Passengers in the back of a large car want their own air and their own temperature. The car maker needs a rear climate panel that closes the rear end of the centre console, with two air outlets and an electronic climate control.

Each passenger must be able to aim, throttle and shut the jet, trim its warmth, and set and read a temperature. Shared or paired controls cover air distribution, fan speed, maximum cooling, and seat heating and ventilation. The panel senses cabin air on both sides. The car mixes the air elsewhere and takes requests over its data bus.

The panel meets two car ducts with flat rims, 54 x 47 mm outside and 87 mm apart between centres, in a plane leaning 8 degrees from the console's end. Four ST4.2 screws enter from the console's sides. The harness has a 10-way plug for 0.64 mm pins at 2.54 mm. A removable lower cover must be held at its sides.

The maker moulds car interior trim and assembles by hand. It will not pay for separate left and right tools inside the outlets, nor for adjustment on the line.

| Need | Target or limit |
|---|---|
| Volume | 60,000 a year |
| Room: width, length, depth over controls and duct seals | 235 x 285 x 140 mm |
| Mass | 650 g at most |
| Jet aim, up, down, left and right | 25 degrees at least |
| Free air way, each outlet open and straight | 1,500 mm² at least |
| Leak, each outlet shut | 1 L/s at most at 250 Pa |
| Finger force to aim; setting stays put | 5 N at most |
| Push or pull on any control, undamaged | 40 N |
| Supply | 12 V, 2 W at most |
| Cabin temperature | -30 to +80 °C |
| Factory cost | 55 euros at most |

**Design reasoning**

**What the hand and the air ask**

The hand sets the strength. I size the vent controls for 45 N, to have something over the 40 N asked. The air loads are small: 250 Pa on a slat of 64 x 15.9 mm is 0.25 N. The leak limit becomes an area. Air at 250 Pa runs at √(2 x 250 / 1.2) = 20 m/s, so with a flow factor of 0.6, 1 L/s passes through about 82 mm².

**Fitting outlets and control on one console end**

| Question | Chosen | Rejected, and why |
|---|---|---|
| Place of the control | below the outlets | Between them: the duct rims leave 87 - 54 = 33 mm, too little for displays and seven keys |
| Aiming | five slats in front, three upright vanes behind | One tilting grille: 30 mm from its pivot, the edge moves 30 x sin 25° = 13 mm out of the face |
| Shutting | a separate sealed flap | Closing the slats: their end gaps, 0.25 mm inside and about 1 mm outside over 60 mm of height, already leave 75 mm² |
| Moving the flap | thumbwheel and link | A motor on each side: two motors and their drivers, against the cost aim |
| Key contacts | one silicone mat of 14 domes | 14 soldered switches: more parts to buy and place |

Stacked this way, the panel is 212 mm wide and 255 mm long with its legs. The vent leans 8 degrees, so its ducts meet the car's rims squarely. A one-piece flap needs 46 mm along the flow when open. The 140 mm of depth allows it, so I need not split it and seal two halves.

**Aiming with one finger**

The slats pivot 2.9 mm behind their noses, and 3.4 mm behind the bright trims, so these edges hardly move as they tilt. A link on 10 mm cranks joins all five. Its ends meet the vanes' bearing strips at 30 degrees each way.

The slider runs along the middle slat. A fork at its back carries a rod in the middle vane, 10 mm ahead of that vane's pivot. Travel of 10 x sin 33° = 5.4 mm each way swings the vanes 33 degrees. Their link then meets the duct's side walls. A lug on the slider's bright inlay, in a notch of the slat, takes a harder push.

Greased silicone bushes hold the settings. Each slips at an estimated 10 N mm. Three slats a side have one, so the slider's nose, 9.5 mm from the axis, needs 30 / 9.5 = 3.2 N. Bushes on all five would need 5.3 N, over the limit. Full pressure on five slats gives only 5 x 0.25 N x 5 mm = 6 N mm against the 30.

**Keeping the slats in when someone pulls**

The slats' bearings are open notches, so slats drop in from the front and the frame closes them. A push goes through the housing's outer ears into the cover. If the slider is pushed at its inner end, nearly all the 45 N reaches one 2.4 mm pin: 45 x 1.15 mm / 1.36 mm³ = 38 MPa, against about 100 MPa for moist glass-filled nylon at room temperature. The pin's sharp root and 80 °C are still to be worked out.

A pull tries to lift the frame. The mass limit argues against thicker walls everywhere, so I keep 2 mm and stiffen locally. Skirts 11 mm deep run under the frame's sides, and a rib 8.8 mm deep runs under each edge of the centre bar. These ribs arch over the flap's links.

**Shutting off and trimming warmth**

Both shut-off wheels turn on one 3 x 30 mm dowel behind the centre bar. Cranks of 9 mm on wheel and flap give equal angles, 80 degrees. The flap pivots at its middle, so pressure gives it almost no torque. Its soft long lips touch the duct at 72 degrees and bend until 80. A spring tongue clicks at both ends of the wheel's travel.

The warmth wheels turn 100 degrees and drive potentiometers. Their journals run in the housing and the circuit board, so a thumb's push bypasses the potentiometers.

**Keys, knobs and cabin air**

Every key has a guided stem and a dome near each end, so six of them switch wherever they are pressed. The fan key rocks over its two. Knobs turn hollow encoders. Their centre caps do not turn, and press domes through the bore.

A bead thermistor stands behind a grille under each knob. The electronics give off an estimated 1.3 W, so a 20 x 2 mm slot parts each sensor's strip of board from the warm rest, and slots in the shell let heat out.

**Pieces and processes at 60,000 a year**

| Pieces | Material | Process and what it asks |
|---|---|---|
| Cover, frame, housing, inlets, guide body, rear shell, sliders, shut-off wheels, knobs | PC-ABS | moulding; 0.6° draft on most walls, side cores for the cover's side openings and the slider's tunnel |
| Slats, vanes | PA6-GF30 | moulding, parted through the pins |
| Links, levers, bearing strips, cap guides | acetal | moulding; holes along the pull |
| Flaps and seals | PP, TPE | two-shot moulding |
| Bright trims, inlays, rings | PC-ABS | moulded, chrome plated; rounded edges |
| Control face, diffusers | PC | moulding; the face in a polished cavity |
| Keys, caps, surrounds, warmth wheels | PC | moulded, painted |
| Bushes; dome mat and cap domes | silicone | injected; compression moulded on contact pills |
| Clips, detent spring | 301 spring strip | blanked and formed |
| Gaskets | foam | die cut |
| Boards | FR4 | etched, placed, soldered |

PC-ABS rather than ABS gives the large mouldings more margin at 80 °C. Encoders, potentiometers, displays, thermistors, contact pills, connectors, dowel and 19 screws are bought.

In the vents, a left-hand piece is the right-hand one turned half round. The shut-off wheel's stop wall is open in two places for this.

**Building from the front, screwing from behind**

1. Slide the vane sets into the housing, lay in wheels and flaps, and screw on the inlets.
2. Drop in the slat sets and the wheel board with its wheels. Add the frame, detent spring, screws and gaskets.
3. Put clips on the cover, lay the vent in, and screw it from behind.
4. Stack domes, guides, knobs, mat, guide body and keys on the main board. Close it with face and shell.
5. Screw the control to the cover and plug in both leads.

Nothing is adjusted.

**Check against the brief**

- Volume: the processes suit 60,000 a year.
- Room: met; 212 x 255 mm, and about 123 mm deep from cap to uncompressed gasket.
- Mass: met, 570 g.
- Aim: met as blade angles, 30 degrees up and down, 33 left and right. The jet itself is to be tested.
- Air way: met. The narrowest place is the inlet's opening, 45.3 x 38.5 mm, about 1,730 mm² with its rounded corners.
- Leak: to be tested. About 10 mm² of estimated gaps would pass 0.12 L/s.
- Finger force: to be tested; 3.2 N to tilt and 2 to 2.4 N to slide, from the bushes' estimated torque.
- Hand load: to be tested. This is the weakest point. A 45 N pull on a slider is estimated to open the inner bearings by 0.8 mm, or 1.1 mm if it is gripped at its inner end; a pin starts to climb out at 1.2 mm. That 0.1 mm doesn't cover tolerances or heat, so the inner notches must be deeper or the centre bar stiffer before release. The outer pins of the braked slats rest in silicone alone and also give; how far, and what 40 N does to wheels, knobs and keys, has to be calculated.
- Supply: not shown. 1.3 W at 12 V is an estimate; the circuit, with its data bus link, isn't in the model yet, and its currents have to be added up.
- Temperature: to be tested.
- Car's side: drawn, with 54 x 47 mm inlets 87 mm apart, four holes for the ST4.2 screws, the 10-way header and a clip at each side for the lower cover. The clips' grip is to be tested.
- Cost: not costed; parts, tools and labour have to be priced against the 55 euros. Shared left and right tools, hand-driven flaps, the dome mat and plated plastic trims serve it.

The small outlets also cost pressure: an estimated 125 Pa at 29 L/s each, still to be tested. A blower with little pressure to spare will notice, so the car maker must say what pressure it has at the rims.

design.py (build123d, millimetres) builds the pieces and their assembly, and ends with product, the parts list, where each made piece names the folder of its shop programs. Its other words: bodies: what moves as one, the first standing still; joins: how the copies of a body hold; joints: a tree, each at 0 in the pose drawn; stops: copies that meet at the end of a range; loops: pins that close a linkage; followers: pushed along until they touch; cables: drawn only; order: each copy with the way it comes from, and how far; show: about six seconds of the product at work; stands: false if it is held, hung or bolted down; mounted: what a wall, door or bench holds; bends: pressed aside as the other moves; part_of: the larger machine; yearly: how many are made in a year; spec: the ratings, loads, sizes and flows of such a product. Part 1 of 3:

FILE: design.py
"""Rear console vent and climate panel of a car, lying on its back."""
from functools import cache
from math import asin, cos, degrees, radians, sin, sqrt, tan

from build123d import *


# All mouldings
WALL, DRAFT, PLAY, BOND = 2, 0.6, 0.25, 0.1  # PLAY of a running fit and BOND, the room for adhesive, are on the diameter
SLOPE = tan(radians(DRAFT))
SCREW, SCREW_L, PILOT, CLEAR, BOSS = 2.9, 13, 2.5, 3.4, 6.4  # thread-forming screws and their holes
PIN, CRANK_PIN, PEG, BARB = 2.4, 2.2, 2, 0.35
STUD, STUD_HEAD = 1.8, (3.2, 0.9)  # hot-staked studs of the trims
BUSH, BUSH_T, BUSH_BORE, BUSH_PIN = 6, 2, 3.4, 4  # square friction bush of 70 Shore A: greased, it slips at about 10 N mm and winds up 2 degrees
SIDES = (1, -1)  # right, left

# Vent: z = 0 is its face, y = 0 the middle slat
VENT_TILT, VENT_Y = 8, 53.5
FRAME_SIDE = (90.3, -55.5, 245)  # side arcs: widest x, its y, radius
OUTLET_SIDE = (83.2, -38.5, 180)
FRAME_FOOT, STEP_W, STEP_H = -52.9, 2.8, 0.5
BROW_Y, BROW_R, BROW_ANGLE, BROW_ARCH = 31, 15, 60, 900
OUTLET_Y, OUTLET_CORNERS, BEVEL_W, BEVEL_H, COLLAR_W = 30.3, (6, 10), 3, 0.8, 3.6
BAR_X, BAR_Z, BAR_END_Z, RIM_Z = 17.5, -1.2, -2.6, -3.7
SKIRT_AT, SKIRT_T, SKIRT_H = 3.3, 1.4, 11  # under each side of the frame, this far outside the outlet
BAR_RIB_X, BAR_RIB_T, BAR_RIB_Z, ARCH_R, ARCH_GAP = 15.1, 1.5, -12.5, 7, 0.5  # a rib under each edge of the centre bar, arched over the flap's link
SEAT_Z, LEDGE_Z, FLAP_Z, INLET_L = -19, -43, -65, 26
DUCT_X, DUCT_Y, THROAT_Y, STRIP_Y = 69.5, 32, 22.6, 29.5
DUCT_MID = (BAR_X + DUCT_X) / 2
SLAT_Z, SLAT_PITCH, SLAT_T, SLAT_NOSE, SLAT_TAIL, SLAT_SWING = -5, 10.5, 2.6, 2.9, 13, 30
SLAT_YS = [k * SLAT_PITCH for k in range(-2, 3)]
BRAKED_YS = SLAT_YS[1:4]  # these slats run in friction bushes
SLAT_CRANK, LINK_T, LINK_W = 10, 1.8, 4.8
TRIM_W, TRIM_H, TRIM_SEAT, TONGUE_T, TONGUE_H = 3.3, 3, 0.4, 1.2, 1.6
SLIDER_W, SLIDER_T, SLIDER_NOSE, SLIDER_TAIL = 35, 6.8, 9.5, 15
INLAY_W, INLAY_L, INLAY_BACK, INLAY_FLOOR, INLAY_PEG_X = 29, 5, 1, -0.8, 10
FORK_L, FORK_T, FORK_H, FORK_MOUTH, FORK_TIP, LUG_W = 25.4, 2.4, 3.2, 6.8, 1.4, 3.5
VANE_Z, VANE_PITCH, VANE_T, VANE_TAIL, VANE_SWING = -33, 14.5, 2, 8.5, 33
ROD_R, ROD_Y, VANE_CRANK = 10, 15, 6.5
WHEEL_R, WHEEL_W, RIB_R, RIB_AT, HUB = 15, 7.4, 1.4, 14.5, 6.4
DASH_W, DASH_H, SHUT_DASHES, WARM_DASHES = 0.6, 0.25, ((2, 12), (3, 17)), ((0, 12),)  # which gap between ribs, and degrees
SHUT_X, SHUT_Z, SHUT_RIBS, SHUT_WINDOW = 8.2, -15.5, 12, (8.6, 22.8)
AXLE, AXLE_L = 3, 30  # ISO 2338 dowel
FLAP_CRANK, FLAP_START, FLAP_SWING, FLAP_SHAFT, FLAP_SQUARE = 9, 45, 80, 4, 3.4
FLAP_LINK_X, FLAP_LINK_W, FLAP_LINK_T, LEVER_T = 12.6, 4.6, 2.4, 3
FLAP_T, FLAP_TOUCH, SEAL_BEAD, SEAL_T, SEAL_LIPS = 2, 72, 1, 0.7, (1, 3.5)  # the lips, at the sides and at the long edges, meet the duct at FLAP_TOUCH
CAM_R, CAM_ARC, CAM_RAMP = 11.7, 64, 34  # detent track of the shut-off wheel, which falls away at open and at shut
DETENT_T, DETENT_W, DETENT_SLOT, DETENT_R, DETENT_LOOP, DETENT_PRESET = 0.6, 8.4, 1.2, 2.4, 15, 6  # a tongue presses with 4 N on the track and 3 N on a ramp
FLANGE_T, LIP_H, LAND, GASKET_T = 4, 3, 4.5, 4  # inlet
WARM_X, WARM_Y, WARM_Z, WARM_RIBS, WARM_WINDOW, WARM_SWING = 52.4, -41.5, -13, 15, (25, 8.8), 50
POT_SHAFT, POT_FLAT, POT_BODY, POT_ROTOR = 4, 3.5, (11, 12, 2.2), 7  # D hole of a 12 mm hollow-shaft potentiometer
POT_FLOAT, JOURNAL, JOURNAL_PLAY = 0.25, 2.8, 0.1  # the shaft floats in the rotor by more than its journals' play
STOP_R, WARM_FINGER, SHUT_FINGER, WARM_LUG = 9.3, 3.6, 2.4, 34  # stop walls on the wheels, the frame's fingers that they meet, and a lug's degrees
BOARD_T, WHEEL_BOARD_X, WHEEL_BOARD_Y, WHEEL_BOARD_TOP, BOARD_PLAY = 1.6, 62, -47.9, -2.2, 0.15
WIRE_HOLES, RELIEF_HOLES = ([((k - 2) * 6 + x, -3) for k in range(5)] for x in (1.5, -1.5))  # each wire is threaded through a plain hole before its pad
HOUSING_SCREWS = [(27, WARM_Y), (-27, WARM_Y), (0, 26)]
VENT_SCREWS = [(s * x, y) for s in SIDES for x, y in ((78, WARM_Y), (54, 38.3))]
FLOOR_Z, VENT_HOLE = SEAT_Z - WALL, CLEAR + 0.5  # the vent lies in the cover on its housing's ears, and these screws pass through both
INLET_SCREW_Y = 29.5

# Control: z = 0 is its face, y = 0 its upper edge
FACE_X, FACE_H, FACE_T = (90.5, 92.4), 63.5, 2.5
KNOB_X, KNOB_Y, KNOB_R, KNOB_TOP_R, KNOB_H, KNOB_FOOT, KNOB_RIBS = 63, -36, 14.5, 13, 13.5, -4.6, 8
KNOB_FLANGE, CAP_FOOT, SPIGOT = (16.2, -2.8), 14.6, 2.8  # radius and top of the knob's flange, underside of the cap's, depth of the rotor's seat
CATCH_Z, CATCH_W = 7.5, 4  # the ring's two snap arms
RING_BORE, RING_SEAT, RING_LIP, RING_TOP, CAP_R, CAP_TOP, CAP_TRAVEL = 10.6, 11.8, 15.6, 17.4, 9.65, 18, 1
SURROUND_R, SURROUND_H = (17.7, 25.8), 1.4
SURROUND_STUDS = [(s * 21, y) for s in SIDES for y in (5, -7)]
GRILLE_X, GRILLE_ROWS, GRILLE_SLOTS = 13, ((18.8, 21.2), (22.2, 24.7)), ((-11.3, -5), (-4, 4), (5, 11.3))
UPPER_ROW, LOWER_ROW, FAN_X, SEAT_X, KEY_GAP = (-37.3, -25.4), (-56.8, -46.2), 20.2, (18.5, 19.3), 0.6
KEY_TOP, KEY_FOOT, KEY_WALL, KEY_TRAVEL, KEY_TAB, TRUNNION = 1.2, -3.6, 1.2, 1.2, (3.4, 1), 2.1
KEY_BAR, KEY_BAR_Y, KEY_BAR_STUDS = (73, 2.2, 1.4), -39.6, (-28.8, -9.6, 9.6, 28.8)
UPPER_Y, LOWER_Y = sum(UPPER_ROW) / 2, sum(LOWER_ROW) / 2
DOME_X = {"fan": (-15, 15), "upper": (24, 33.5), "inner": (4.2, 14.4), "outer": (23.2, 36.6)}  # a stem and a dome near each end of a key
KEY_Y = {"fan": UPPER_Y, "upper": UPPER_Y, "inner": LOWER_Y, "outer": LOWER_Y}
KEY_DOMES = [[(s * x, KEY_Y[kind]) for x in DOME_X[kind]] for kind in ("upper", "inner", "outer") for s in SIDES]
FAN_DOMES = [(x, UPPER_Y) for x in DOME_X["fan"]]
DOMES = sum(KEY_DOMES, FAN_DOMES)
LAMPS = [(s * 10, UPPER_Y) for s in SIDES] + [((a[0] + b[0]) / 2, a[1]) for a, b in KEY_DOMES]  # one under each symbol
LAMP_WINDOW, TELL_WINDOW, TELL_PITCH = (3.8, 6), (2.2, 1.3), 3.6
TELL_ROWS = [(x, -43.2, 3) for x in (-29, -9.3, 9.3, 29)] + [(0, -9, 5), (0, -17, 3)]  # lamps behind the tinted face: seat stages, fan stage, air ways and cooling
TELLTALES = [(x + (k - (n - 1) / 2) * TELL_PITCH, y) for x, y, n in TELL_ROWS for k in range(n)]
BOARD_Z, BOARD_X, BOARD_Y = -12, 85.5, (-59.5, -4)
MAT_T, DOME_R, DOME_H, DOME_GAP, PRELOAD, PILL = 1, 3, 4.2, 0.9, 0.3, (2.4, 0.5)  # a dome buckles at about 1.8 N and closes after 0.6 of stroke
MAT_SQUEEZE, AIRWAY, STEM, STEM_RIB, CHEEK_Z = 0.05, (1, 0.3), 3.4, 1.25, -2.2  # a groove under the mat vents the domes
STEM_Z, GUIDE_Z, GUIDE_X = BOARD_Z + DOME_H - PRELOAD, KEY_FOOT - KEY_TRAVEL, 45
FAN_SWING = degrees(asin(KEY_TRAVEL / (FAN_X - KEY_GAP / 2)))
ENCODER_R, ENCODER_H, ROTOR_R, SLEEVE_R, SLEEVE_BORE, SLEEVE_H = 14, 5, 12.7, 9.5, 8, 14  # 28 mm hollow-shaft encoder with a plain 16 mm bore
ENCODER_PINS = [(-2.5, 12.5), (0, 12.5), (2.5, 12.5), (-10.5, -6.5), (10.5, -6.5)]  # A, C, B and two lugs
CAP_GUIDE, CAP_STEM, CAP_RIB, CAP_LAMP_Y, CAP_STRIP = (7.85, 6), 15.2, 1.55, 4.5, 6.8
CAP_STUDS = [(0, s * sum(CAP_GUIDE) / 2) for s in SIDES]
SENSOR_Y, SENSOR_Z, SENSOR_BEAD, SENSOR_PINS = -56.6, -1.8, 2.4, [(s * 1.25, 0) for s in SIDES]  # a bead thermistor stands just behind each grille
SENSOR_SLOT, SENSOR_SLOT_Y = (20, 2), -52.2  # parts its strip of board from the warm rest
LCD, LCD_X, LCD_Y, LCD_LIFT = (30, 18, 2.8), 27, -13, 4.5
LCD_PINS = [((k - 4.5) * 2, -LCD[1] / 2 - 1.27) for k in range(10)]
DIFFUSER_PEG_X, BACKLIGHT = 13, [(x, y) for x in (-9, -3, 3, 9) for y in (-3, 3)]
HEADER_X, HEADER_Y, HEADER_PITCH, HEADER_PIN, HEADER_BAR, PLUG_L = 58, -12.5, 2.54, 0.64, 2.5, 16  # shrouded car connectors with 0.64 square pins
CAR_WAYS, VENT_WAYS, SHROUD_H, SHROUD_T, LATCH_W, LATCH_T, LATCH_BARB, LATCH_Z = 10, 6, 11, 1.2, 5, 1.2, 0.8, -6.5
HEADERS = {CAR_WAYS: (HEADER_X, HEADER_Y), VENT_WAYS: (-HEADER_X, HEADER_Y)}
HEADER_PINS = {ways: [((k // 2 + 0.5 - ways / 4) * HEADER_PITCH, (k % 2 - 0.5) * HEADER_PITCH) for k in range(ways)] for ways in HEADERS}
SHELL_X, SHELL_Y, SHELL_RIM, SHELL_Z, CUP, CUP_T = 88.4, (-62.2, -1.3), -2.6, -26, 9.8, 2.8
SHELL_SCREWS = [(s * x, y) for s in SIDES for x, y in ((79, -10.5), (19, -42))]
SHELL_VENTS, SHELL_VENT = [k * 6 for k in range(-7, 8)], (3, 8)  # warm air leaves at the top and draws the cabin's in over the thermistors
CROSS_YS, CROSS_W, CROSS_T, CROSS_TOP, CONTROL_SCREW_X = (-24, -54), 12, 3, (34.7, 41.8), 78
CONTROL_SCREWS = [(s * CONTROL_SCREW_X, y) for s in SIDES for y in CROSS_YS]

# Cover, in the control's coordinates
RAIL_W, RAIL_CROWN, RAIL_SKIRT, COVER_T, LEAN, LEG_X, LEG_Z = 12.4, 5.2, 6, 2.5, 4, 93.1, -64
LEG = [(-160, -52), (-135, -38.5), (-110, -25), (-90, -14), (-74, -5.5), (-62, -2)]  # y and z of the rail's inner shoulder
RAIL = [*[(LEG_X + z * tan(radians(LEAN)), y, z) for y, z in LEG], (92.3, -32, -1), (91.1, 0, -1.5), (89.5, 25, -4.5),
        (85.5, 50, -8), (80.4, 70, -11), (75.4, 85, -14.5), (73.2, 91, -18.5), (71.6, 95.5, -24)]
RAIL_HEAD = [(50, 0, 12), (38, 0, 11.6), (28, 0, 11), (20, 0, 10.4), (14, 0, 9.6), (9, 0, 8.4), (5, 0, 7), (2, 0, 5.4), (0, 0, 3.8)]  # way to the end, inner and outer side
HOOK = [(90, -128), (75, -128), (71, -136), (69.5, -143), (72, -149), (77, -149), (77, -156), (90, -156)]
HOOK_NOSE, HOOK_WINDOWS = 12, [(76.5, 84, -143.5, -134), (80, 85, -153.5, -150)]
HOOK_RIBS, LEG_RIBS = ((-130, 76), (-146.5, 77.5)), ((-73, -12), (-82, -29), (-117, -38))  # y and inner x; y and top z
CONSOLE_HOLE, CONSOLE_AT = 4.5, (-104, -50)  # for the console's ST4.2 side screws
EAR_AT, EAR_W = (56, -41), 16  # an ear beside each duct takes an upper side screw
CLIP_Y, CLIP_Z, CLIP_W, CLIP_T, CLIP_R = -89.5, -33.5, 10.5, 0.4, 1.6
CLIP_LINE = [(0.2, -8), (0.2, 1.2), (-12.5, -1), (-12, -12), (-1.7, -5)]  # from the cheek's outer face and the window's sill
CLIP_CATCH = (-5.65, -4.45)  # slot under the sill, into which the clip's end snaps
CLIP_PRESET = 4  # degrees that its back is bent further than it sits

SLAT_POSE, FLAP_POSE, WARM_POSE = {1: -28, -1: 20}, {1: 45, -1: 30}, {1: 33, -1: -9}
LIFT = 104.8
CONTROL = Pos(0, 0, LIFT)
TILTED = Rot(-VENT_TILT, 0, 0) * Pos(0, VENT_Y, 0)
VENT = CONTROL * TILTED
UP, DOWN = (Align.CENTER, Align.CENTER, Align.MIN), (Align.CENTER, Align.CENTER, Align.MAX)


def block(x0, x1, y0, y1, z0, z1, draft=DRAFT, r=0):
    """A block with this plan at z0, which narrows toward z1."""
    with BuildPart() as part:
        with BuildSketch(Plane.XY.offset(z0)), Locations(((x0 + x1) / 2, (y0 + y1) / 2)):
            RectangleRounded(abs(x1 - x0), abs(y1 - y0), r) if r else Rectangle(abs(x1 - x0), abs(y1 - y0))
        extrude(amount=z1 - z0, taper=draft)
    return part.part


def post(d, z0, z1, draft=DRAFT):
    """A round post, d across at z0, which narrows toward z1."""
    with BuildPart() as part:
        with BuildSketch(Plane.XY.offset(z0)):
            Circle(d / 2)
        extrude(amount=z1 - z0, taper=draft)
    return part.part


def rod(d, start, end):
    way = Vector(end) - Vector(start)
    return Solid.make_cylinder(d / 2, way.length, Plane(start, z_dir=way))


def notch(d, depth, length):
    """An open bearing about the x axis, with a lead-in toward +z."""
    with BuildPart() as part:
        with BuildSketch(Plane.YZ):
            with BuildLine():
                Polyline((d / 2, 0), (d / 2 + depth * SLOPE, depth), (-d / 2 - depth * SLOPE, depth), (-d / 2, 0))
                ThreePointArc((-d / 2, 0), (0, -d / 2), (d / 2, 0))
            make_face()
        extrude(amount=length / 2, both=True)
    return part.part


def cross(span, thick, z0, z1):
    """A stem of two crossed ribs."""
    return block(-span / 2, span / 2, -thick / 2, thick / 2, z0, z1) + block(-thick / 2, thick / 2, -span / 2, span / 2, z0, z1)


def stud(wall, staked):
    """Passes through a wall; it is moulded long, and its end is melted down to a head."""
    d, h = STUD_HEAD
    if not staked:
        return post(STUD, 0, -wall - h * (d / STUD) ** 2 * 1.1)
    return post(STUD, 0, -wall) + post(d, -wall, -wall - h)


def blade(nose, tail, thick, thin=1.4):
    """The section of a slat or vane, nose toward +y."""
    front, back = nose - thick / 2, thin / 2 - tail
    with BuildSketch() as section:
        with BuildLine():
            ThreePointArc((-thick / 2, front), (0, nose), (thick / 2, front))
            Line((thick / 2, front), (thin / 2, back))
            ThreePointArc((thin / 2, back), (0, -tail), (-thin / 2, back))
            Line((-thin / 2, back), (-thick / 2, front))
        make_face()
    return section.sketch


def arc_x(side, y):
    x, apex, r = side
    return x - r + sqrt(r * r - (y - apex) ** 2)


def bowed(side, y0, y1, grow=0):
    """A plan from y0 to y1 between a side arc and its mirror image."""
    right = [(arc_x(side, y) + grow, y) for y in (y0, (y0 + y1) / 2, y1)]
    left = [(-x, y) for x, y in right]
    with BuildSketch() as plan:
        with BuildLine():
            ThreePointArc(*right)
            ThreePointArc(*left)
            Line(right[0], left[0])
            Line(right[2], left[2])
        make_face()
    return plan.sketch


# Cover

def rail_stations():
    """Points along the rail's inner shoulder, each with the bolster's two sides: the leg's end is round, the head tapers inward."""
    path, r = Edge.make_spline([Vector(p) for p in RAIL]), RAIL_W / 2
    foot = [(r * (1 - sqrt(1 - f * f)), r * (1 - f), r * (1 + f)) for f in (0.35, 0.6, 0.8, 0.93, 1)]
    run = path.length - RAIL_HEAD[0][0] - r
    middle = [(r + run * k / 22, 0, RAIL_W) for k in (0.4, *range(1, 22))]
    return [(path @ (s / path.length), a, b) for s, a, b in foot + middle + [(path.length - s, a, b) for s, a, b in RAIL_HEAD]]


def rail_section(at, a, b, hollow=0):
    """The bolster from a to b and the leaning cheek under its inner side; or the room in the bolster, as a share of its full height."""
    lean, full = tan(radians(LEAN)), (b - a) / RAIL_W
    crown, skirt = RAIL_CROWN * full * 4 / 3, RAIL_SKIRT * full
    arch = [(a, 0), (a + lean * crown, crown), (b - lean * crown, crown), (b, 0)]
    rest = [(b + lean * skirt, -skirt), (a + COVER_T - lean * skirt, -skirt), (a + COVER_T - lean * 80, -80), (a - lean * 80, -80)]
    if hollow:
        a, b, low, top = a + COVER_T + 0.3, b - COVER_T, -skirt - 1, crown - 3.2
        arch = [(x, low + (z - low) * hollow) for x, z in ((a, -1), (a + 0.4, top), (b - 0.4, top), (b, -1))]
        rest = [(b + lean * skirt, low), (a - lean * skirt, low)]
    arch, rest = ([at + Vector(x, 0, z) for x, z in points] for points in (arch, [arch[-1], *rest, arch[0]]))
    return Wire([Edge.make_bezier(*arch), *[Edge.make_line(p, q) for p, q in zip(rest, rest[1:])]])


def under_cover():
    """All that lies under the cheeks' lower edge"""
    seat = [(TILTED * Pos(0, y, FLOOR_Z - CROSS_T)).position for y in (-VENT_Y + 4, 42)]
    on_seat = lambda y: (y, seat[0].Z - (y - seat[0].Y) * tan(radians(VENT_TILT)))
    (y, z), half = EAR_AT, EAR_W / 2
    ear = [on_seat(y - EAR_W), (y - half, z - half), (y + half, z - half), on_seat(y + EAR_W)]
    edge = [(-200, -40), (-163, -52), (-158, LEG_Z), (-84, LEG_Z), (-64, SHELL_Z - CROSS_T), (-14, SHELL_Z - CROSS_T),
            on_seat(seat[0].Y), *ear, on_seat(seat[1].Y), (97, -24), (140, -24)]
    with BuildPart() as room:
        with BuildSketch(Plane.YZ):
            Polygon((-200, -150), (140, -150), *edge[::-1], align=None)
        extrude(amount=160, both=True)
    return room.part


def cheek_x(z):
    return LEG_X + z * tan(radians(LEAN))


def leg_openings(x0, x1):
    """The window and the catch for the spring clip, and the hole for the console's lower screw."""
    with BuildPart() as part:
        with BuildSketch(Plane.YZ.offset(x1)):
            for low, high in ((0, 9.5), CLIP_CATCH):
                with Locations((CLIP_Y, CLIP_Z + (low + high) / 2)):
                    Rectangle(CLIP_W + 1, high - low)
            with Locations(CONSOLE_AT):
                Circle(CONSOLE_HOLE / 2)
        extrude(amount=x0 - x1)
    return part.part


def ear_hole(x0, x1):
    return rod(CONSOLE_HOLE, (x0, *EAR_AT), (x1, *EAR_AT))


@cache
def make_cover():
    stations = rail_stations()
    room = stations[4:-3]
    with BuildPart() as cover:
        add(Solid.make_loft([rail_section(*s) for s in stations]))
        add(Solid.make_loft([rail_section(*s, min(1, 0.4 + 0.4 * min(k, len(room) - 1 - k))) for k, s in enumerate(room)]), mode=Mode.SUBTRACT)
        for y in CROSS_YS:  # cross bars that carry the control
            add(block(0, 91.5, y - CROSS_W / 2, y + CROSS_W / 2, SHELL_Z, SHELL_Z - 5, 0))
        with BuildSketch(Plane(TILTED * Pos(0, 0, FLOOR_Z))):  # bar and tabs that carry the vent
            Polygon((0, CROSS_TOP[0]), *[(arc_x(FRAME_SIDE, y) + 1.8, y) for y in CROSS_TOP], (0, CROSS_TOP[1]), align=None)
            with Locations((81.7, WARM_Y)):
                Rectangle(17.4, 11)
        extrude(amount=5, dir=(0, 0, -1))
        with BuildSketch(Plane.XY.offset(LEG_Z + COVER_T)) as hook:
            Polygon(*HOOK, align=None)
            fillet(hook.vertices().sort_by(Axis.X)[:2], HOOK_NOSE)
        extrude(amount=-5)
        for y, x in HOOK_RIBS:
            add(block(x, cheek_x(LEG_Z) + 2, y - 1, y + 1, LEG_Z + 1, LEG_Z + 8, 2))
        for y, top in LEG_RIBS:
            add(block(cheek_x(top) - 4, cheek_x(top) + 1, y - 1.2, y + 1.2, LEG_Z - 1, top) & block(0, cheek_x(LEG_Z) + 2, -200, 0, -70, 0, -LEAN))
        for window in HOOK_WINDOWS:
            add(block(*window, LEG_Z - 1, LEG_Z + 3, 0), mode=Mode.SUBTRACT)
        add([leg_openings(86, 95), ear_hole(78, 88)], mode=Mode.SUBTRACT)
        add(under_cover(), mode=Mode.SUBTRACT)
        mirror(about=Plane.YZ)
        with Locations(*[(x, y, SHELL_Z) for x, y in CONTROL_SCREWS]):
            Cylinder(CLEAR / 2, 3 * CROSS_T, mode=Mode.SUBTRACT)
        with Locations(*[(TILTED * Pos(x, y, FLOOR_Z - CROSS_T / 2)).position for x, y in VENT_SCREWS]):
            Cylinder(VENT_HOLE / 2, 5, mode=Mode.SUBTRACT)
    return cover.part


def bent_strip(line, thick, radius, width):
    """A strip along a line in x and z, with this radius inside its bends."""
    with BuildPart() as strip:
        with BuildSketch(Plane.XZ):
            with BuildLine():
                FilletPolyline(*line, radius=radius + thick / 2)
            trace(line_width=thick)
        extrude(amount=width / 2, both=True)
    return strip.part


def make_spring_clip():
    return bent_strip(CLIP_LINE, CLIP_T, CLIP_R, CLIP_W)

# Vent

def brow(top, bottom):
    """A layer of the vent's skin: flat, then rolling away at the top along an arch."""
    centre = Vector(BROW_Y, -BROW_R)
    on = lambda depth, angle: centre + Vector(sin(radians(angle)), cos(radians(angle))) * (BROW_R - depth)
    with BuildPart() as skin:
        with BuildSketch(Plane.YZ):
            with BuildLine():
                for depth in (top, bottom):
                    Line((-90, -depth), on(depth, 0))
                    ThreePointArc(*[on(depth, k * BROW_ANGLE / 2) for k in range(3)])
                Line((-90, -top), (-90, -bottom))
                Line(on(top, BROW_ANGLE), on(bottom, BROW_ANGLE))
            make_face()
        revolve(axis=Axis((0, BROW_Y - BROW_ARCH, 0), (0, 0, 1)), revolution_arc=20)
    return skin.part.rotate(Axis((0, BROW_Y - BROW_ARCH, 0), (0, 0, 1)), -10)


def outlet(grow=0):
    with BuildSketch() as plan:
        add(bowed(OUTLET_SIDE, -OUTLET_Y - grow, 2 * OUTLET_Y, grow))
        with Locations((0, OUTLET_Y - 2 * BROW_ARCH)):
            Circle(2 * BROW_ARCH + grow, mode=Mode.INTERSECT)
        for corners, r in zip(plan.vertices().group_by(Axis.Y), OUTLET_CORNERS):
            fillet([v for v in plan.vertices() if abs(v.Y - corners[0].Y) < 0.01], r + grow)
    return plan.sketch


def inset(z):
    """How far the draft has moved the duct's walls in at this depth."""
    return (RIM_Z - z) * SLOPE


SLAT_BUSHES = [(arc_x(OUTLET_SIDE, y) + 0.3, y) for y in BRAKED_YS]
FLAP_BUSH_X = DUCT_X - inset(FLAP_Z)
WARM_BUSH_Y = -DUCT_Y - WALL - 0.2 - BUSH_T
SADDLE_X = AXLE_L / 2 - 1.9


def make_vent_frame():
    roll, (shut_x, shut_y), (warm_x, warm_y) = SLAT_YS[-1] + TRIM_W, SHUT_WINDOW, WARM_WINDOW
    behind = WHEEL_BOARD_Y - BOARD_T - BOARD_PLAY
    crank = radians(FLAP_START)  # the flap's link stands highest when it is open
    arch = -FLAP_CRANK * sin(crank), SHUT_Z + FLAP_CRANK * cos(crank) + FLAP_LINK_W / 2 + ARCH_GAP - ARCH_R
    with BuildPart() as frame:
        with Locations(*HOUSING_SCREWS, *VENT_SCREWS):
            add(post(BOSS, 0, SEAT_Z))
        add(brow(-8, 1.5), mode=Mode.SUBTRACT)
        add(brow(0, WALL))
        extrude(bowed(FRAME_SIDE, FRAME_FOOT, 60), amount=25, both=True, mode=Mode.INTERSECT)
        add(block(-100, 100, FRAME_FOOT - 1, FRAME_FOOT + STEP_W, -STEP_H, 1, 0), mode=Mode.SUBTRACT)
        extrude(Pos(0, 0, RIM_Z) * outlet(COLLAR_W), amount=-RIM_Z - 1.5, dir=(0, 0, 1))  # collar that closes the slats' bearings
        skirts = bowed(OUTLET_SIDE, WARM_Y, DUCT_Y, SKIRT_AT + SKIRT_T) - bowed(OUTLET_SIDE, WARM_Y - 1, DUCT_Y + 1, SKIRT_AT)
        extrude(Pos(0, 0, -1.5) * skirts, amount=SKIRT_H, dir=(0, 0, -1), taper=DRAFT)  # they keep the collar down when a slider is pulled
        within_skirts = extrude(bowed(OUTLET_SIDE, WARM_Y, DUCT_Y, SKIRT_AT + SKIRT_T / 2), amount=SKIRT_H, both=True, mode=Mode.PRIVATE)
        extrude(outlet(), amount=-RIM_Z, both=True, mode=Mode.SUBTRACT)
        loft([Pos(0, 0, 0.1) * outlet(BEVEL_W + 0.4), Pos(0, 0, -BEVEL_H - 0.1) * outlet(-0.4)], mode=Mode.SUBTRACT)
        with BuildSketch(Plane.YZ):  # centre bar, which rolls down at both ends
            with BuildLine():
                Polyline((OUTLET_Y + 1, BAR_END_Z), (OUTLET_Y + 1, RIM_Z), (0, RIM_Z), (0, BAR_Z), (roll, BAR_Z))
                TangentArc((roll, BAR_Z), (OUTLET_Y + 1, BAR_END_Z), tangent=(1, 0))
            make_face()
            mirror(about=Plane.YZ)
        extrude(amount=BAR_X, both=True)
        for s in SIDES:
            with Locations((s * SHUT_X, 0)):
                add(block(-shut_x / 2, shut_x / 2, -shut_y / 2, shut_y / 2, 0, -5, 0, 1.2), mode=Mode.SUBTRACT)
            with Locations((s * WARM_X, WARM_Y)):
                add(block(-warm_x / 2, warm_x / 2, -warm_y / 2, warm_y / 2, 0, -5, 0, 2), mode=Mode.SUBTRACT)
                add(block(-warm_x / 2, warm_x / 2, -warm_y / 2, warm_y / 2, -BEVEL_H, 0.1, -45, 2), mode=Mode.SUBTRACT)
            with Locations(*[(s * INLAY_PEG_X, y, BAR_Z) for y in SLAT_YS[::4]]):
                Cylinder((STUD + PLAY) / 2, 6, mode=Mode.SUBTRACT)
            rib = block(s * BAR_RIB_X, s * (BAR_RIB_X - BAR_RIB_T), -OUTLET_Y - 1, OUTLET_Y + 1, RIM_Z, BAR_RIB_Z)
            add(rib - rod(2 * ARCH_R, (0, *arch), (s * BAR_X, *arch)))  # keeps the bar down on the slats' inner pins when a slider is pulled
            # Fingers that close the wheels' bearings, guides and end stops for the wheel board, and backing for the slats' bushes
            add(block(s * SADDLE_X, s * (BAR_X - WALL - 0.3), -AXLE / 2, AXLE / 2, RIM_Z, SHUT_Z + AXLE / 2 + 0.1))
            for y0, low in ((WARM_Y + warm_y / 2 + 0.3, BUSH / 2), (-DUCT_Y - WALL, (BUSH_PIN + JOURNAL_PLAY) / 2)):
                add(block(s * WARM_X - WARM_FINGER / 2, s * WARM_X + WARM_FINGER / 2, y0, -DUCT_Y - 0.4, -WALL, WARM_Z + low))
            add(block(s * (WHEEL_BOARD_X + 0.1), s * (WHEEL_BOARD_X + 1.7), behind - 1, WHEEL_BOARD_Y + 1.5, -WALL, -12))
            add(block(s * (WHEEL_BOARD_X - 3), s * (WHEEL_BOARD_X + 1), WHEEL_BOARD_Y + BOARD_PLAY, WHEEL_BOARD_Y + 1.5, -WALL, -7))
            for x, y in SLAT_BUSHES:
                add(block(s * (x + BUSH_T), s * (x + BUSH_T + 3), y - BUSH / 2 + 0.2, y + BUSH / 2 - 0.2, -WALL, SLAT_Z - 1.5) & within_skirts)
                add(block(s * (x - 2), s * (x + BUSH_T), y - BUSH / 2, y + BUSH / 2, SLAT_Z + BUSH / 2, RIM_Z, -DRAFT), mode=Mode.SUBTRACT)
        web = SHUT_X - shut_x / 2 - 0.1
        add(block(-web, web, -SHUT_FINGER / 2, SHUT_FINGER / 2, RIM_Z, SHUT_Z + STOP_R - WALL))  # stops both shut-off wheels
        add(block(-OUTLET_SIDE[0], OUTLET_SIDE[0], behind - 1.5, behind, -WALL, -13))  # rib that stiffens the foot and backs the wheel board
        for x, y in HOUSING_SCREWS + VENT_SCREWS:
            add(Pos(x, y) * post(PILOT, SEAT_Z, -6.2 if y > BROW_Y else -WALL), mode=Mode.SUBTRACT)
    return frame.part


def housing_plan(grow):
    """The slats' chamber follows the outlets; the vanes' ducts behind it are square."""
    with BuildSketch() as plan:
        add(bowed(OUTLET_SIDE, -DUCT_Y - grow, DUCT_Y + grow, 0.2 + grow))
        Rectangle(2 * (DUCT_X + grow), 2 * (DUCT_Y + grow))
    return plan.sketch


def make_vent_housing():
    floor, outer, low = FLOOR_Z, WALL + 0.15, LEDGE_Z - WALL
    with BuildPart() as housing:
        extrude(Pos(0, 0, floor) * housing_plan(outer), amount=RIM_Z - floor, dir=(0, 0, 1), taper=DRAFT)
        extrude(Pos(0, 0, RIM_Z) * housing_plan(0), amount=RIM_Z - SEAT_Z, dir=(0, 0, -1), taper=DRAFT, mode=Mode.SUBTRACT)
        split(bisect_by=Plane.YZ)
        add(block(BAR_X - outer, BAR_X + 0.2, -DUCT_Y - 0.5, DUCT_Y + 0.5, SEAT_Z, RIM_Z))  # inner wall
        add(block(BAR_X - outer, DUCT_X + WALL, -DUCT_Y - WALL, DUCT_Y + WALL, floor, low))  # vanes' duct
        add(block(BAR_X - outer, DUCT_X + WALL, -THROAT_Y - WALL, THROAT_Y + WALL, floor, FLAP_Z))  # throat, in which the flap shuts
        add(block(BAR_X, DUCT_X, -DUCT_Y, DUCT_Y, RIM_Z, LEDGE_Z), mode=Mode.SUBTRACT)
        add(block(BAR_X, DUCT_X, -THROAT_Y, THROAT_Y, RIM_Z, FLAP_Z), mode=Mode.SUBTRACT)
        add(block(0, BAR_X - outer, -WHEEL_R - 4, WHEEL_R + 4, floor, SEAT_Z, 0), mode=Mode.SUBTRACT)  # opening for wheels and links
        saddle = FLAP_CRANK * sin(radians(FLAP_START)) - FLAP_LINK_W / 2 - 0.5  # clear of the open flap's link
        add(block(SADDLE_X, BAR_X - 1, -saddle, saddle, floor, SHUT_Z + AXLE / 2))
        x, y = HOUSING_SCREWS[0]
        add(block(x - 5, x + 5, WHEEL_BOARD_Y - BOARD_T - BOARD_PLAY - 1.4, -DUCT_Y - 1, floor, SEAT_Z, 0))  # ear, with a groove for the wheel board
        for y in (WHEEL_BOARD_Y + BOARD_PLAY, WHEEL_BOARD_Y - BOARD_T - BOARD_PLAY - 1.4):
            add(block(x - 5, x + 5, y, y + 1.4, SEAT_Z, SEAT_Z + 2, 0))
        for (x, y), s in zip(VENT_SCREWS, (-1, 1)):  # outer ears, clamped between the frame's bosses and the cover: they bear a push on the slats
            add(block(x - 5, x + 5, s * (DUCT_Y + 1), y + s * 4, floor, SEAT_Z, 0))
            add(Pos(x, y) * post(VENT_HOLE, floor, SEAT_Z, 0), mode=Mode.SUBTRACT)
        with Locations(*[(DUCT_MID, s * INLET_SCREW_Y) for s in SIDES]):
            add(post(BOSS, low, FLAP_Z))
            add(post(PILOT, FLAP_Z, FLAP_Z + SCREW_L - WALL), mode=Mode.SUBTRACT)
            add(post(CLEAR, LEDGE_Z, FLAP_Z + SCREW_L), mode=Mode.SUBTRACT)
        for y in SLAT_YS:
            with Locations((BAR_X - 1, y, SLAT_Z), (arc_x(OUTLET_SIDE, y) + 1, y, SLAT_Z)):
                add(notch(PIN + PLAY, 2, 4.2), mode=Mode.SUBTRACT)
        for x, y in SLAT_BUSHES:
            add(block(x - 2, x + 4, y - BUSH / 2, y + BUSH / 2, SLAT_Z - BUSH / 2, 0, 0), mode=Mode.SUBTRACT)
        add(block(FLAP_BUSH_X - 1, FLAP_BUSH_X + 4, -BUSH / 2, BUSH / 2, FLAP_Z, FLAP_Z + BUSH / 2, 0), mode=Mode.SUBTRACT)
        add(rod(FLAP_SHAFT + PLAY, (SADDLE_X, 0, FLAP_Z), (BAR_X + 2, 0, FLAP_Z)), mode=Mode.SUBTRACT)
        with Locations((0, 0, SHUT_Z)):
            add(notch(AXLE + 0.15, 2, AXLE_L + 0.6), mode=Mode.SUBTRACT)
        with Locations((WARM_X, 0, WARM_Z)):  # pocket for the warm/cool wheel's bush, and its bearing in the wall
            add(block(-BUSH / 2 - 1.3, BUSH / 2 + 1.3, WARM_BUSH_Y - 0.1, -DUCT_Y - 1, floor - WARM_Z, BUSH / 2 - 0.5))
            add(block(-BUSH / 2, BUSH / 2, WARM_BUSH_Y - 1, WARM_BUSH_Y + BUSH_T + 0.1, -BUSH / 2, BUSH / 2, -DRAFT), mode=Mode.SUBTRACT)
            add(Pos(0, -DUCT_Y - 1) * Rot(0, 0, 90) * notch(BUSH_PIN + JOURNAL_PLAY, -WARM_Z, 4), mode=Mode.SUBTRACT)
        mirror(about=Plane.YZ)
        with Locations(*[(x, y, SEAT_Z) for x, y in HOUSING_SCREWS]):
            Cylinder(CLEAR / 2, 2 * WALL, mode=Mode.SUBTRACT)
    return housing.part


MOUTH = ((DUCT_X - BAR_X) / 2 - inset(FLAP_Z), THROAT_Y - inset(FLAP_Z))  # half sizes of the duct at the flap
INLET_END = [v + WALL - (INLET_L - FLANGE_T) * SLOPE for v in MOUTH]


def make_inlet():
    (x, y), (end_x, end_y) = MOUTH, INLET_END
    with BuildPart() as inlet:
        for z in (0, -INLET_L):
            add(block(-x - WALL, x + WALL, -y - WALL, y + WALL, -FLANGE_T, z))
        add(block(-x + 2, x + 2 * WALL, -y - 2 * WALL, y + 2 * WALL, -FLANGE_T, LIP_H))  # flange, and a lip round the throat
        add(block(-x - 3, x + WALL + 0.3, -y - WALL - 0.3, y + WALL + 0.3, 0, LIP_H, 0), mode=Mode.SUBTRACT)
        with BuildSketch(Plane.XY.offset(-FLANGE_T)):
            SlotCenterToCenter(2 * INLET_SCREW_Y, 8, rotation=90)
        extrude(amount=FLANGE_T, taper=DRAFT)
        add(block(-x, x, -y, y, 0, WALL - INLET_L), mode=Mode.SUBTRACT)
        add(block(LAND - end_x, end_x - LAND, LAND - end_y, end_y - LAND, 0, -INLET_L, 0, 3), mode=Mode.SUBTRACT)
        add(block(x - 1, x + BUSH_T + 0.1, -BUSH / 2, BUSH / 2, -BUSH / 2, 0, 0), mode=Mode.SUBTRACT)
        add(rod(FLAP_SHAFT + PLAY, (-x - 3, 0, 0), (1 - x, 0, 0)), mode=Mode.SUBTRACT)
        with Locations(*[(0, s * INLET_SCREW_Y) for s in SIDES]):
            Cylinder(CLEAR / 2, 2 * FLANGE_T, mode=Mode.SUBTRACT)
    return inlet.part


def make_gasket():
    """Self-adhesive; drawn free. The car's duct squeezes it by a third."""
    with BuildPart() as gasket:
        with BuildSketch():
            RectangleRounded(*[2 * v for v in INLET_END], 1)
            RectangleRounded(*[2 * (v - LAND) for v in INLET_END], 3, mode=Mode.SUBTRACT)
        extrude(amount=GASKET_T)
    return gasket.part


def make_friction_bush():
    with BuildPart() as bush:
        Box(BUSH, BUSH, BUSH_T, align=UP)
        with Locations(Rot(180, 0, 0)):  # the pin enters from below
            CounterSinkHole(BUSH_BORE / 2, BUSH_BORE / 2 + 0.2)
    return bush.part


SLAT_START, SLAT_LINK_X = BAR_X + 0.25, BAR_X + 0.5


def slat_end(y):
    return round(arc_x(OUTLET_SIDE, y + 2.6) - 0.25, 1)


def make_slat(y):
    """The slat of the row at y; the outermost two end in a tongue for a bright trim, and the middle one has a notch that stops the slider."""
    end, shoulder = slat_end(y), SLAT_LINK_X + LINK_T + 0.15
    with BuildPart() as slat:
        extrude(Plane.YZ * blade(SLAT_NOSE, SLAT_TAIL, SLAT_T), amount=end)
        with BuildSketch(Plane.XZ):  # the tail is cut back for the link, and for the slanting wall
            Polygon((SLAT_START, 4), (SLAT_START, -5), (shoulder, -5), (shoulder, -SLAT_TAIL - 1), (end - 2.6, -SLAT_TAIL - 1), (end, -1.5), (end, 4), align=None)
        extrude(amount=SLAT_T, both=True, mode=Mode.INTERSECT)
        if y in SLAT_YS[::4]:
            add(block(0, end, -2, 2, TRIM_SEAT, 4, 0), mode=Mode.SUBTRACT)
            add(block(SLAT_START + 1.5, end - 1.5, -TONGUE_T / 2, TONGUE_T / 2, TRIM_SEAT, TRIM_SEAT + TONGUE_H, 0))
        if y == 0:
            reach = LUG_W / 2 + ROD_R * sin(radians(VANE_SWING)) + PLAY
            add(block(DUCT_MID - reach, DUCT_MID + reach, -2, 2, INLAY_BACK - 0.3, 4, 0), mode=Mode.SUBTRACT)
        add(rod(PIN, (BAR_X - 1.8, 0, 0), (SLAT_START, 0, 0)))
        add(rod(BUSH_PIN if y in BRAKED_YS else PIN, (end, 0, 0), (arc_x(OUTLET_SIDE, y) + 2.2, 0, 0)))
        add(rod(CRANK_PIN, (SLAT_LINK_X, 0, -SLAT_CRANK), (shoulder + 5, 0, -SLAT_CRANK)))
    return slat.part


def bright_bar(x0, x1, w, h):
    """A strip with a rounded top."""
    with BuildPart() as bar:
        add(block(x0, x1, -w / 2, w / 2, 0, h, 0))
        fillet(bar.edges().group_by(Axis.Z)[-1].filter_by(Axis.X), min(w / 2, h) - 0.2)
    return bar.part


def make_slat_trim(y):
    end = slat_end(y)
    with BuildPart() as trim:
        add(bright_bar(SLAT_START + 0.1, end - 0.1, TRIM_W, TRIM_H))
        add(block(SLAT_START + 1.3, end - 1.3, -(TONGUE_T + BOND) / 2, (TONGUE_T + BOND) / 2, 0, TONGUE_H + 0.1, 0), mode=Mode.SUBTRACT)
    return trim.part


def make_bar_trim(staked=True):
    with BuildPart() as trim:
        add(bright_bar(0.1 - BAR_X, BAR_X - 0.1, TRIM_W, 1.1))
        with Locations(*[(s * INLAY_PEG_X, 0) for s in SIDES]):
            add(stud(BAR_Z - RIM_Z, staked))
    return trim.part


def slider_tunnel():
    """Widens from the middle toward both ends, for the side cores. A channel clears the slat's crank pin."""
    with BuildPart() as tunnel:
        extrude(Plane.YZ * blade(SLAT_NOSE + 0.12, SLAT_TAIL + 0.12, SLAT_T + 0.24, 1.64), amount=SLIDER_W / 2 + 1, taper=-DRAFT)
        add(Plane.YZ * Pos(0, -SLAT_CRANK) * post(CRANK_PIN + 0.5, 0, SLIDER_W / 2 + 1, -DRAFT))
        mirror(about=Plane.YZ)
    return tunnel.part


def make_slider():
    with BuildPart() as slider:
        with BuildSketch(Plane.XZ), Locations((0, (SLIDER_NOSE - SLIDER_TAIL) / 2)):
            RectangleRounded(SLIDER_W, SLIDER_NOSE + SLIDER_TAIL, 2.5)
        extrude(amount=SLIDER_T / 2, both=True, taper=3)
        fillet(slider.edges().group_by(Axis.Y)[0] + slider.edges().group_by(Axis.Y)[-1], 1.4)
        with BuildSketch(Plane.XZ):  # fork, flared to find the vane's rod
            gap, mouth = (PIN + PLAY) / 2, FORK_MOUTH / 2
            Polygon((gap, 1 - SLIDER_TAIL), (gap, FORK_T - FORK_L), (mouth, -FORK_L), (mouth + FORK_TIP, -FORK_L),
                    (gap + FORK_T, FORK_T + 1 - FORK_L), (gap + FORK_T, 1 - SLIDER_TAIL), align=None)
            mirror(about=Plane.YZ)
        extrude(amount=FORK_H / 2, both=True)
        add(slider_tunnel(), mode=Mode.SUBTRACT)
        with BuildSketch(Plane.XZ.offset(-INLAY_FLOOR)), Locations((0, SLIDER_NOSE - INLAY_L)):  # seat of the inlay
            Rectangle(INLAY_W + PLAY, INLAY_L + 1, align=(Align.CENTER, Align.MIN))
        extrude(amount=-SLIDER_T, taper=-DRAFT, mode=Mode.SUBTRACT)
        with Locations((0, SLIDER_T / 2 - 0.6, INLAY_BACK - 0.1)):
            Box(INLAY_W + 2 * PLAY, 1, INLAY_L, align=(Align.CENTER, Align.MIN, Align.MIN), mode=Mode.SUBTRACT)
        add(block(-(LUG_W + BOND) / 2, (LUG_W + BOND) / 2, INLAY_FLOOR, SLIDER_T, INLAY_BACK - 0.1, SLIDER_NOSE, 0), mode=Mode.SUBTRACT)
        for s in SIDES:
            add(rod(PEG + BOND, (s * INLAY_PEG_X, 0, SLIDER_NOSE - 3), (s * INLAY_PEG_X, INLAY_FLOOR - 1.7, SLIDER_NOSE - 3)), mode=Mode.SUBTRACT)
    return slider.part


def make_slider_inlay():
    """Its back lies on z = 0 and its nose points to -y."""
    high = SLIDER_T / 2 - INLAY_FLOOR + 0.4
    with BuildPart() as inlay:
        add(block(-INLAY_W / 2, INLAY_W / 2, -SLIDER_NOSE - 0.3, INLAY_L - SLIDER_NOSE - 0.1, high - 1, 0))
        add(block(-INLAY_W / 2, INLAY_W / 2, -SLIDER_NOSE - 0.3, -INLAY_BACK, high - 1, high, 0))
        fillet(inlay.edges().group_by(Axis.Z)[-1].sort_by(Axis.Y)[0], 0.8)
        add(block(2 - INLAY_W / 2, INLAY_W / 2 - 2, 1.2 - SLIDER_NOSE, INLAY_L - SLIDER_NOSE - 0.6, high, high - 0.5, 30, 1), mode=Mode.SUBTRACT)
        add(block(2 - INLAY_PEG_X, INLAY_PEG_X - 2, 1 - SLIDER_NOSE, INLAY_L - SLIDER_NOSE - 1.3, 0, high - 1.8), mode=Mode.SUBTRACT)
        add(block(-LUG_W / 2, LUG_W / 2, INLAY_L - SLIDER_NOSE - 1, -INLAY_BACK, high - 1, 0))  # stop lug, which runs in the slat's notch
        with Locations(*[(s * INLAY_PEG_X, 3 - SLIDER_NOSE) for s in SIDES]):
            Cylinder(PEG / 2, 1.6, align=DOWN)
    return inlay.part


def link(length, width, holes, pin, thick=LINK_T):
    with BuildPart() as part:
        with BuildSketch():
            SlotOverall(length, width, rotation=90)
            with Locations(*[(0, y) for y in holes]):
                Circle((pin + PLAY) / 2, mode=Mode.SUBTRACT)
        extrude(amount=thick)
    return part.part


def make_slat_link():
    """Its ends stop on the bearing strips."""
    return link(2 * (STRIP_Y - SLAT_CRANK * sin(radians(SLAT_SWING))), LINK_W, SLAT_YS, CRANK_PIN)


def make_vane_link():
    """Its ends meet the duct's side walls; a harder push is taken by the slider's lug."""
    reach = DUCT_X - DUCT_MID - inset(VANE_Z - VANE_CRANK) - VANE_CRANK * sin(radians(VANE_SWING))
    return link(2 * reach, LINK_W, (-VANE_PITCH, 0, VANE_PITCH), CRANK_PIN)


def make_flap_link():
    return link(SHUT_Z - FLAP_Z + FLAP_LINK_W, FLAP_LINK_W, (FLAP_Z / 2 - SHUT_Z / 2, SHUT_Z / 2 - FLAP_Z / 2), PIN, FLAP_LINK_T)


def make_vane(driven=False):
    """Upright vane; the middle one has a window with a rod for the slider's fork."""
    end = STRIP_Y - 0.15
    with BuildPart() as vane:
        extrude(Plane.XZ * blade(ROD_R + 1, VANE_TAIL, VANE_T), amount=end, both=True)
        add(block(-2, 2, -end, LINK_T + 0.15 - end, -2.4, -VANE_TAIL, 0), mode=Mode.SUBTRACT)  # room for the link
        add(rod(CRANK_PIN, (0, -end, -VANE_CRANK), (0, 4 - end, -VANE_CRANK)))
        for s in SIDES:
            add(rod(BUSH_PIN if driven else PIN, (0, s * end, 0), (0, s * (STRIP_Y + BUSH_T), 0)))
        if driven:
            add(block(-2, 2, -ROD_Y, ROD_Y, 2, ROD_R + 2, 0), mode=Mode.SUBTRACT)
            add(rod(PIN, (0, -ROD_Y - 2, ROD_R), (0, ROD_Y + 2, ROD_R)))
    return vane.part


def make_bearing_strip():
    """A wedge that lies against the drafted wall; y = 0 is its inner face, z the vent's."""
    x, t = DUCT_X - DUCT_MID - 0.05, DUCT_Y - STRIP_Y - 0.05
    with BuildPart() as strip:
        add(block(-x, x, -t, t, RIM_Z, LEDGE_Z))
        split(bisect_by=Plane.XZ, keep=Keep.BOTTOM)
        with BuildSketch(Plane.XZ), Locations((0, VANE_Z)):
            Rectangle(BUSH, BUSH)
            with Locations((VANE_PITCH, 0), (-VANE_PITCH, 0)):
                Circle((PIN + PLAY) / 2)
        extrude(amount=-3, mode=Mode.SUBTRACT)
    return strip.part

FLAP_HALF = (MOUTH[1] - SEAL_T / 2 * cos(radians(FLAP_TOUCH))) / sin(radians(FLAP_TOUCH))  # over the seal's lips
PLATE = [size - SEAL_BEAD - lip for size, lip in zip((MOUTH[0], FLAP_HALF), SEAL_LIPS)]  # half sizes of the bare flap
LEVER_X = FLAP_LINK_X - 0.2


def make_flap():
    """Balanced about its shaft."""
    (x, z), lever = PLATE, LEVER_X - DUCT_MID
    with BuildPart() as flap:
        Box(2 * x, FLAP_T, 2 * z)
        add(rod(FLAP_SHAFT, (MOUTH[0] + BUSH_T - 0.1, 0, 0), (lever, 0, 0)))
        with BuildSketch(Plane.XZ):  # a split square whose barbs hold the lever
            half, catch = FLAP_SQUARE / 2, lever - LEVER_T - 0.15
            Polygon((lever, 0), (lever, half), (catch, half), (catch, half + BARB), (catch - 0.3, half + BARB), (catch - 1.3, half - 0.2), (catch - 1.3, 0), align=None)
            mirror(about=Plane.XZ)
        extrude(amount=half, both=True)
        add(block(catch - 2, lever + 2, -3, 3, -0.55, 0.55, 0), mode=Mode.SUBTRACT)
    return flap.part


def make_flap_seal():
    """A soft rim moulded on to the flap. Shut, its long lips are bent against the duct; the side lips skim its walls."""
    x, (plate_x, plate_z) = MOUTH[0] - 0.05, PLATE
    with BuildPart() as seal:
        with BuildSketch(Plane.XZ):  # the rear half follows the inlet's draft
            Polygon((x, FLAP_HALF), (-x, FLAP_HALF), (-x, -3), (0.2 - x, -FLAP_HALF), (x - 0.2, -FLAP_HALF), (x, -3), align=None)
        extrude(amount=SEAL_T / 2, both=True)
        Box(2 * (plate_x + SEAL_BEAD), FLAP_T, 2 * (plate_z + SEAL_BEAD))
        for s in SIDES:  # collars round the shaft
            add(rod(FLAP_SHAFT + 1.6, (s * plate_x, 0, 0), (s * (x - 0.15), 0, 0)))
        add(make_flap(), mode=Mode.SUBTRACT)
    return seal.part


def make_flap_lever():
    with BuildPart() as lever:
        with BuildSketch():
            Circle(4)
            SlotCenterPoint((FLAP_CRANK / 2, 0), (FLAP_CRANK, 0), FLAP_LINK_W)
            Rectangle(FLAP_SQUARE, FLAP_SQUARE, rotation=FLAP_START, mode=Mode.SUBTRACT)
        extrude(amount=-LEVER_T)
        add(rod(PIN, (FLAP_CRANK, 0, 0), (FLAP_CRANK, 0, 3)))
    return lever.part


def thumbwheel(ribs, dashes):
    """A crowned rim on a web, with lens-shaped grip ribs; one rib lies on +x. Dashes on both sides of it show the setting."""
    w, inner = WHEEL_W / 2, WHEEL_R - WALL - 0.3
    with BuildPart() as rib:
        with BuildSketch(Plane.XZ):
            with BuildLine():
                ThreePointArc((0.4, 0.4 - w), (RIB_R, 0), (0.4, w - 0.4))
                Polyline((0.4, w - 0.4), (0, w - 0.4), (0, 0.4 - w), (0.4, 0.4 - w))
            make_face()
        revolve()
    with BuildPart() as wheel:
        with BuildSketch(Plane.XZ):
            with BuildLine():
                ThreePointArc((WHEEL_R - 0.5, -w), (WHEEL_R, 0), (WHEEL_R - 0.5, w))
                Polyline((WHEEL_R - 0.5, w), (inner, w), (inner, WALL / 2), (0, WALL / 2), (0, -WALL / 2), (inner, -WALL / 2), (inner, -w), (WHEEL_R - 0.5, -w))
            make_face()
        revolve()
        with PolarLocations(RIB_AT, ribs):
            add(rib.part)
        for gap, arc in dashes:  # engraved in the tool, so they stand proud
            for s in SIDES:
                with BuildSketch(Plane.XZ.rotated((0, 0, s * (gap + 0.5) * 360 / ribs - arc / 2))), Locations((WHEEL_R, 0)):
                    Rectangle(2 * DASH_H, DASH_W)
                revolve(revolution_arc=arc)
    return wheel.part


def stop_wall(finger, *sweeps):
    """The plan of a ring wall on a wheel, open where the frame's finger sweeps from one angle to another."""
    with BuildSketch() as wall:
        Circle(STOP_R + WALL / 2)
        Circle(STOP_R - WALL / 2, mode=Mode.SUBTRACT)
        for start, end in sweeps:
            with PolarLocations(STOP_R, 16, start, end - start, endpoint=True):
                Rectangle(2 * WALL, finger - 0.12, mode=Mode.SUBTRACT)
    return wall.sketch


def detent_track():
    """Opposite the crank, with a ramp at each end."""
    corner = Vector(-CAM_R, 0).rotate(Axis.Z, -CAM_ARC / 2)
    foot = corner + Vector(0, 3.5).rotate(Axis.Z, -CAM_ARC / 2 - CAM_RAMP)
    with BuildSketch() as track:
        with BuildLine():
            ThreePointArc(corner, (-CAM_R, 0), (corner.X, -corner.Y))
            Polyline(corner, foot, (0, 0), (foot.X, -foot.Y), (corner.X, -corner.Y))
        make_face()
        Circle(STOP_R, mode=Mode.SUBTRACT)
    return track.sketch


def make_shutoff_wheel():
    last = FLAP_START + FLAP_SWING
    with BuildPart() as wheel:
        add(thumbwheel(SHUT_RIBS, SHUT_DASHES))
        for end in (SADDLE_X - 0.15 - SHUT_X, 0.1 - SHUT_X):  # hub and crank pin
            add(post(HUB, 0, end, 1))
            add(post(AXLE + PLAY - 0.05, 0, end, -DRAFT), mode=Mode.SUBTRACT)
        for plan in (stop_wall(SHUT_FINGER, (FLAP_START, last), (-last, -FLAP_START)), detent_track()):  # the wall is open twice, to serve left and right
            extrude(plan, amount=SHUT_X - 1, dir=(0, 0, -1), taper=DRAFT)
        with Locations((FLAP_CRANK, 0)):
            add(post(3.8, 0, LEVER_X - SHUT_X, 1))
            add(post(PIN, 0, AXLE_L / 2 - SHUT_X, 0))
    return wheel.part


def detent_line():
    """In the vent's y and z: the foot under the housing's upper screw, a hairpin, and a nose on the wheels' tracks."""
    y, foot, angle = HOUSING_SCREWS[2][1], SEAT_Z - WALL - DETENT_T / 2, radians(FLAP_START + FLAP_SWING / 2)
    nose = CAM_R + DETENT_R + DETENT_T - 0.1  # from the axle to the nose's centre
    tip, z = nose * sin(angle) - (DETENT_R + DETENT_T / 2) * sqrt(2), SHUT_Z - nose * cos(angle)
    return [(y + 4.5, foot), (y - 5.5, foot), (y - 5.5, foot - DETENT_LOOP), (tip + 3.6, foot - DETENT_LOOP), (tip + 3.6, z - 3.6), (tip, z), (tip + 2.8, z + 2.8)]


def make_detent_spring():
    """A tongue for each shut-off wheel. It clicks down a ramp at open and at shut, and presses the wheel against its stop."""
    y = HOUSING_SCREWS[2][1]
    with BuildPart() as spring:
        add(bent_strip(detent_line(), DETENT_T, DETENT_R, DETENT_W))
        with BuildSketch(), Locations((y, 0)):
            Circle(CLEAR / 2)
            with Locations((-3, 0)):
                Rectangle(y, DETENT_SLOT, align=(Align.MAX, Align.CENTER))
        extrude(amount=-40, mode=Mode.SUBTRACT)
    return spring.part


def make_warm_wheel():
    """Translucent and painted, so that the lamp inside its rim lights the marks."""
    rotor, board = (WHEEL_BOARD_Y + y - WARM_Y for y in (POT_BODY[2] + 0.6, 0.2))  # a push along its axis ends on the board, clear of the potentiometer
    lug = WARM_SWING + degrees(WARM_FINGER / STOP_R) + WARM_LUG
    with BuildPart() as wheel:
        add(thumbwheel(WARM_RIBS, WARM_DASHES))
        # A flat for the potentiometer, a journal in the board, a journal through the bush into the housing, and two stop lugs
        add(post(POT_SHAFT + 0.5, 0, rotor))
        add(post(POT_SHAFT - POT_FLOAT, rotor, board, 0))
        add(block(POT_FLAT - POT_SHAFT / 2 - 0.05, 3, -3, 3, rotor, board, 0), mode=Mode.SUBTRACT)
        add(post(JOURNAL, board, WHEEL_BOARD_Y - BOARD_T - WARM_Y, 0))
        add(post(BUSH_PIN + 0.7, 0, WARM_BUSH_Y - 0.1 - WARM_Y))
        add(post(BUSH_PIN, 0, -DUCT_Y - 0.2 - WARM_Y, 0))
        extrude(stop_wall(WARM_FINGER, (-WARM_SWING, WARM_SWING), (lug, 360 - lug)), amount=-DUCT_Y - WALL - 0.5 - WARM_Y, dir=(0, 0, 1), taper=DRAFT)
    return wheel.part
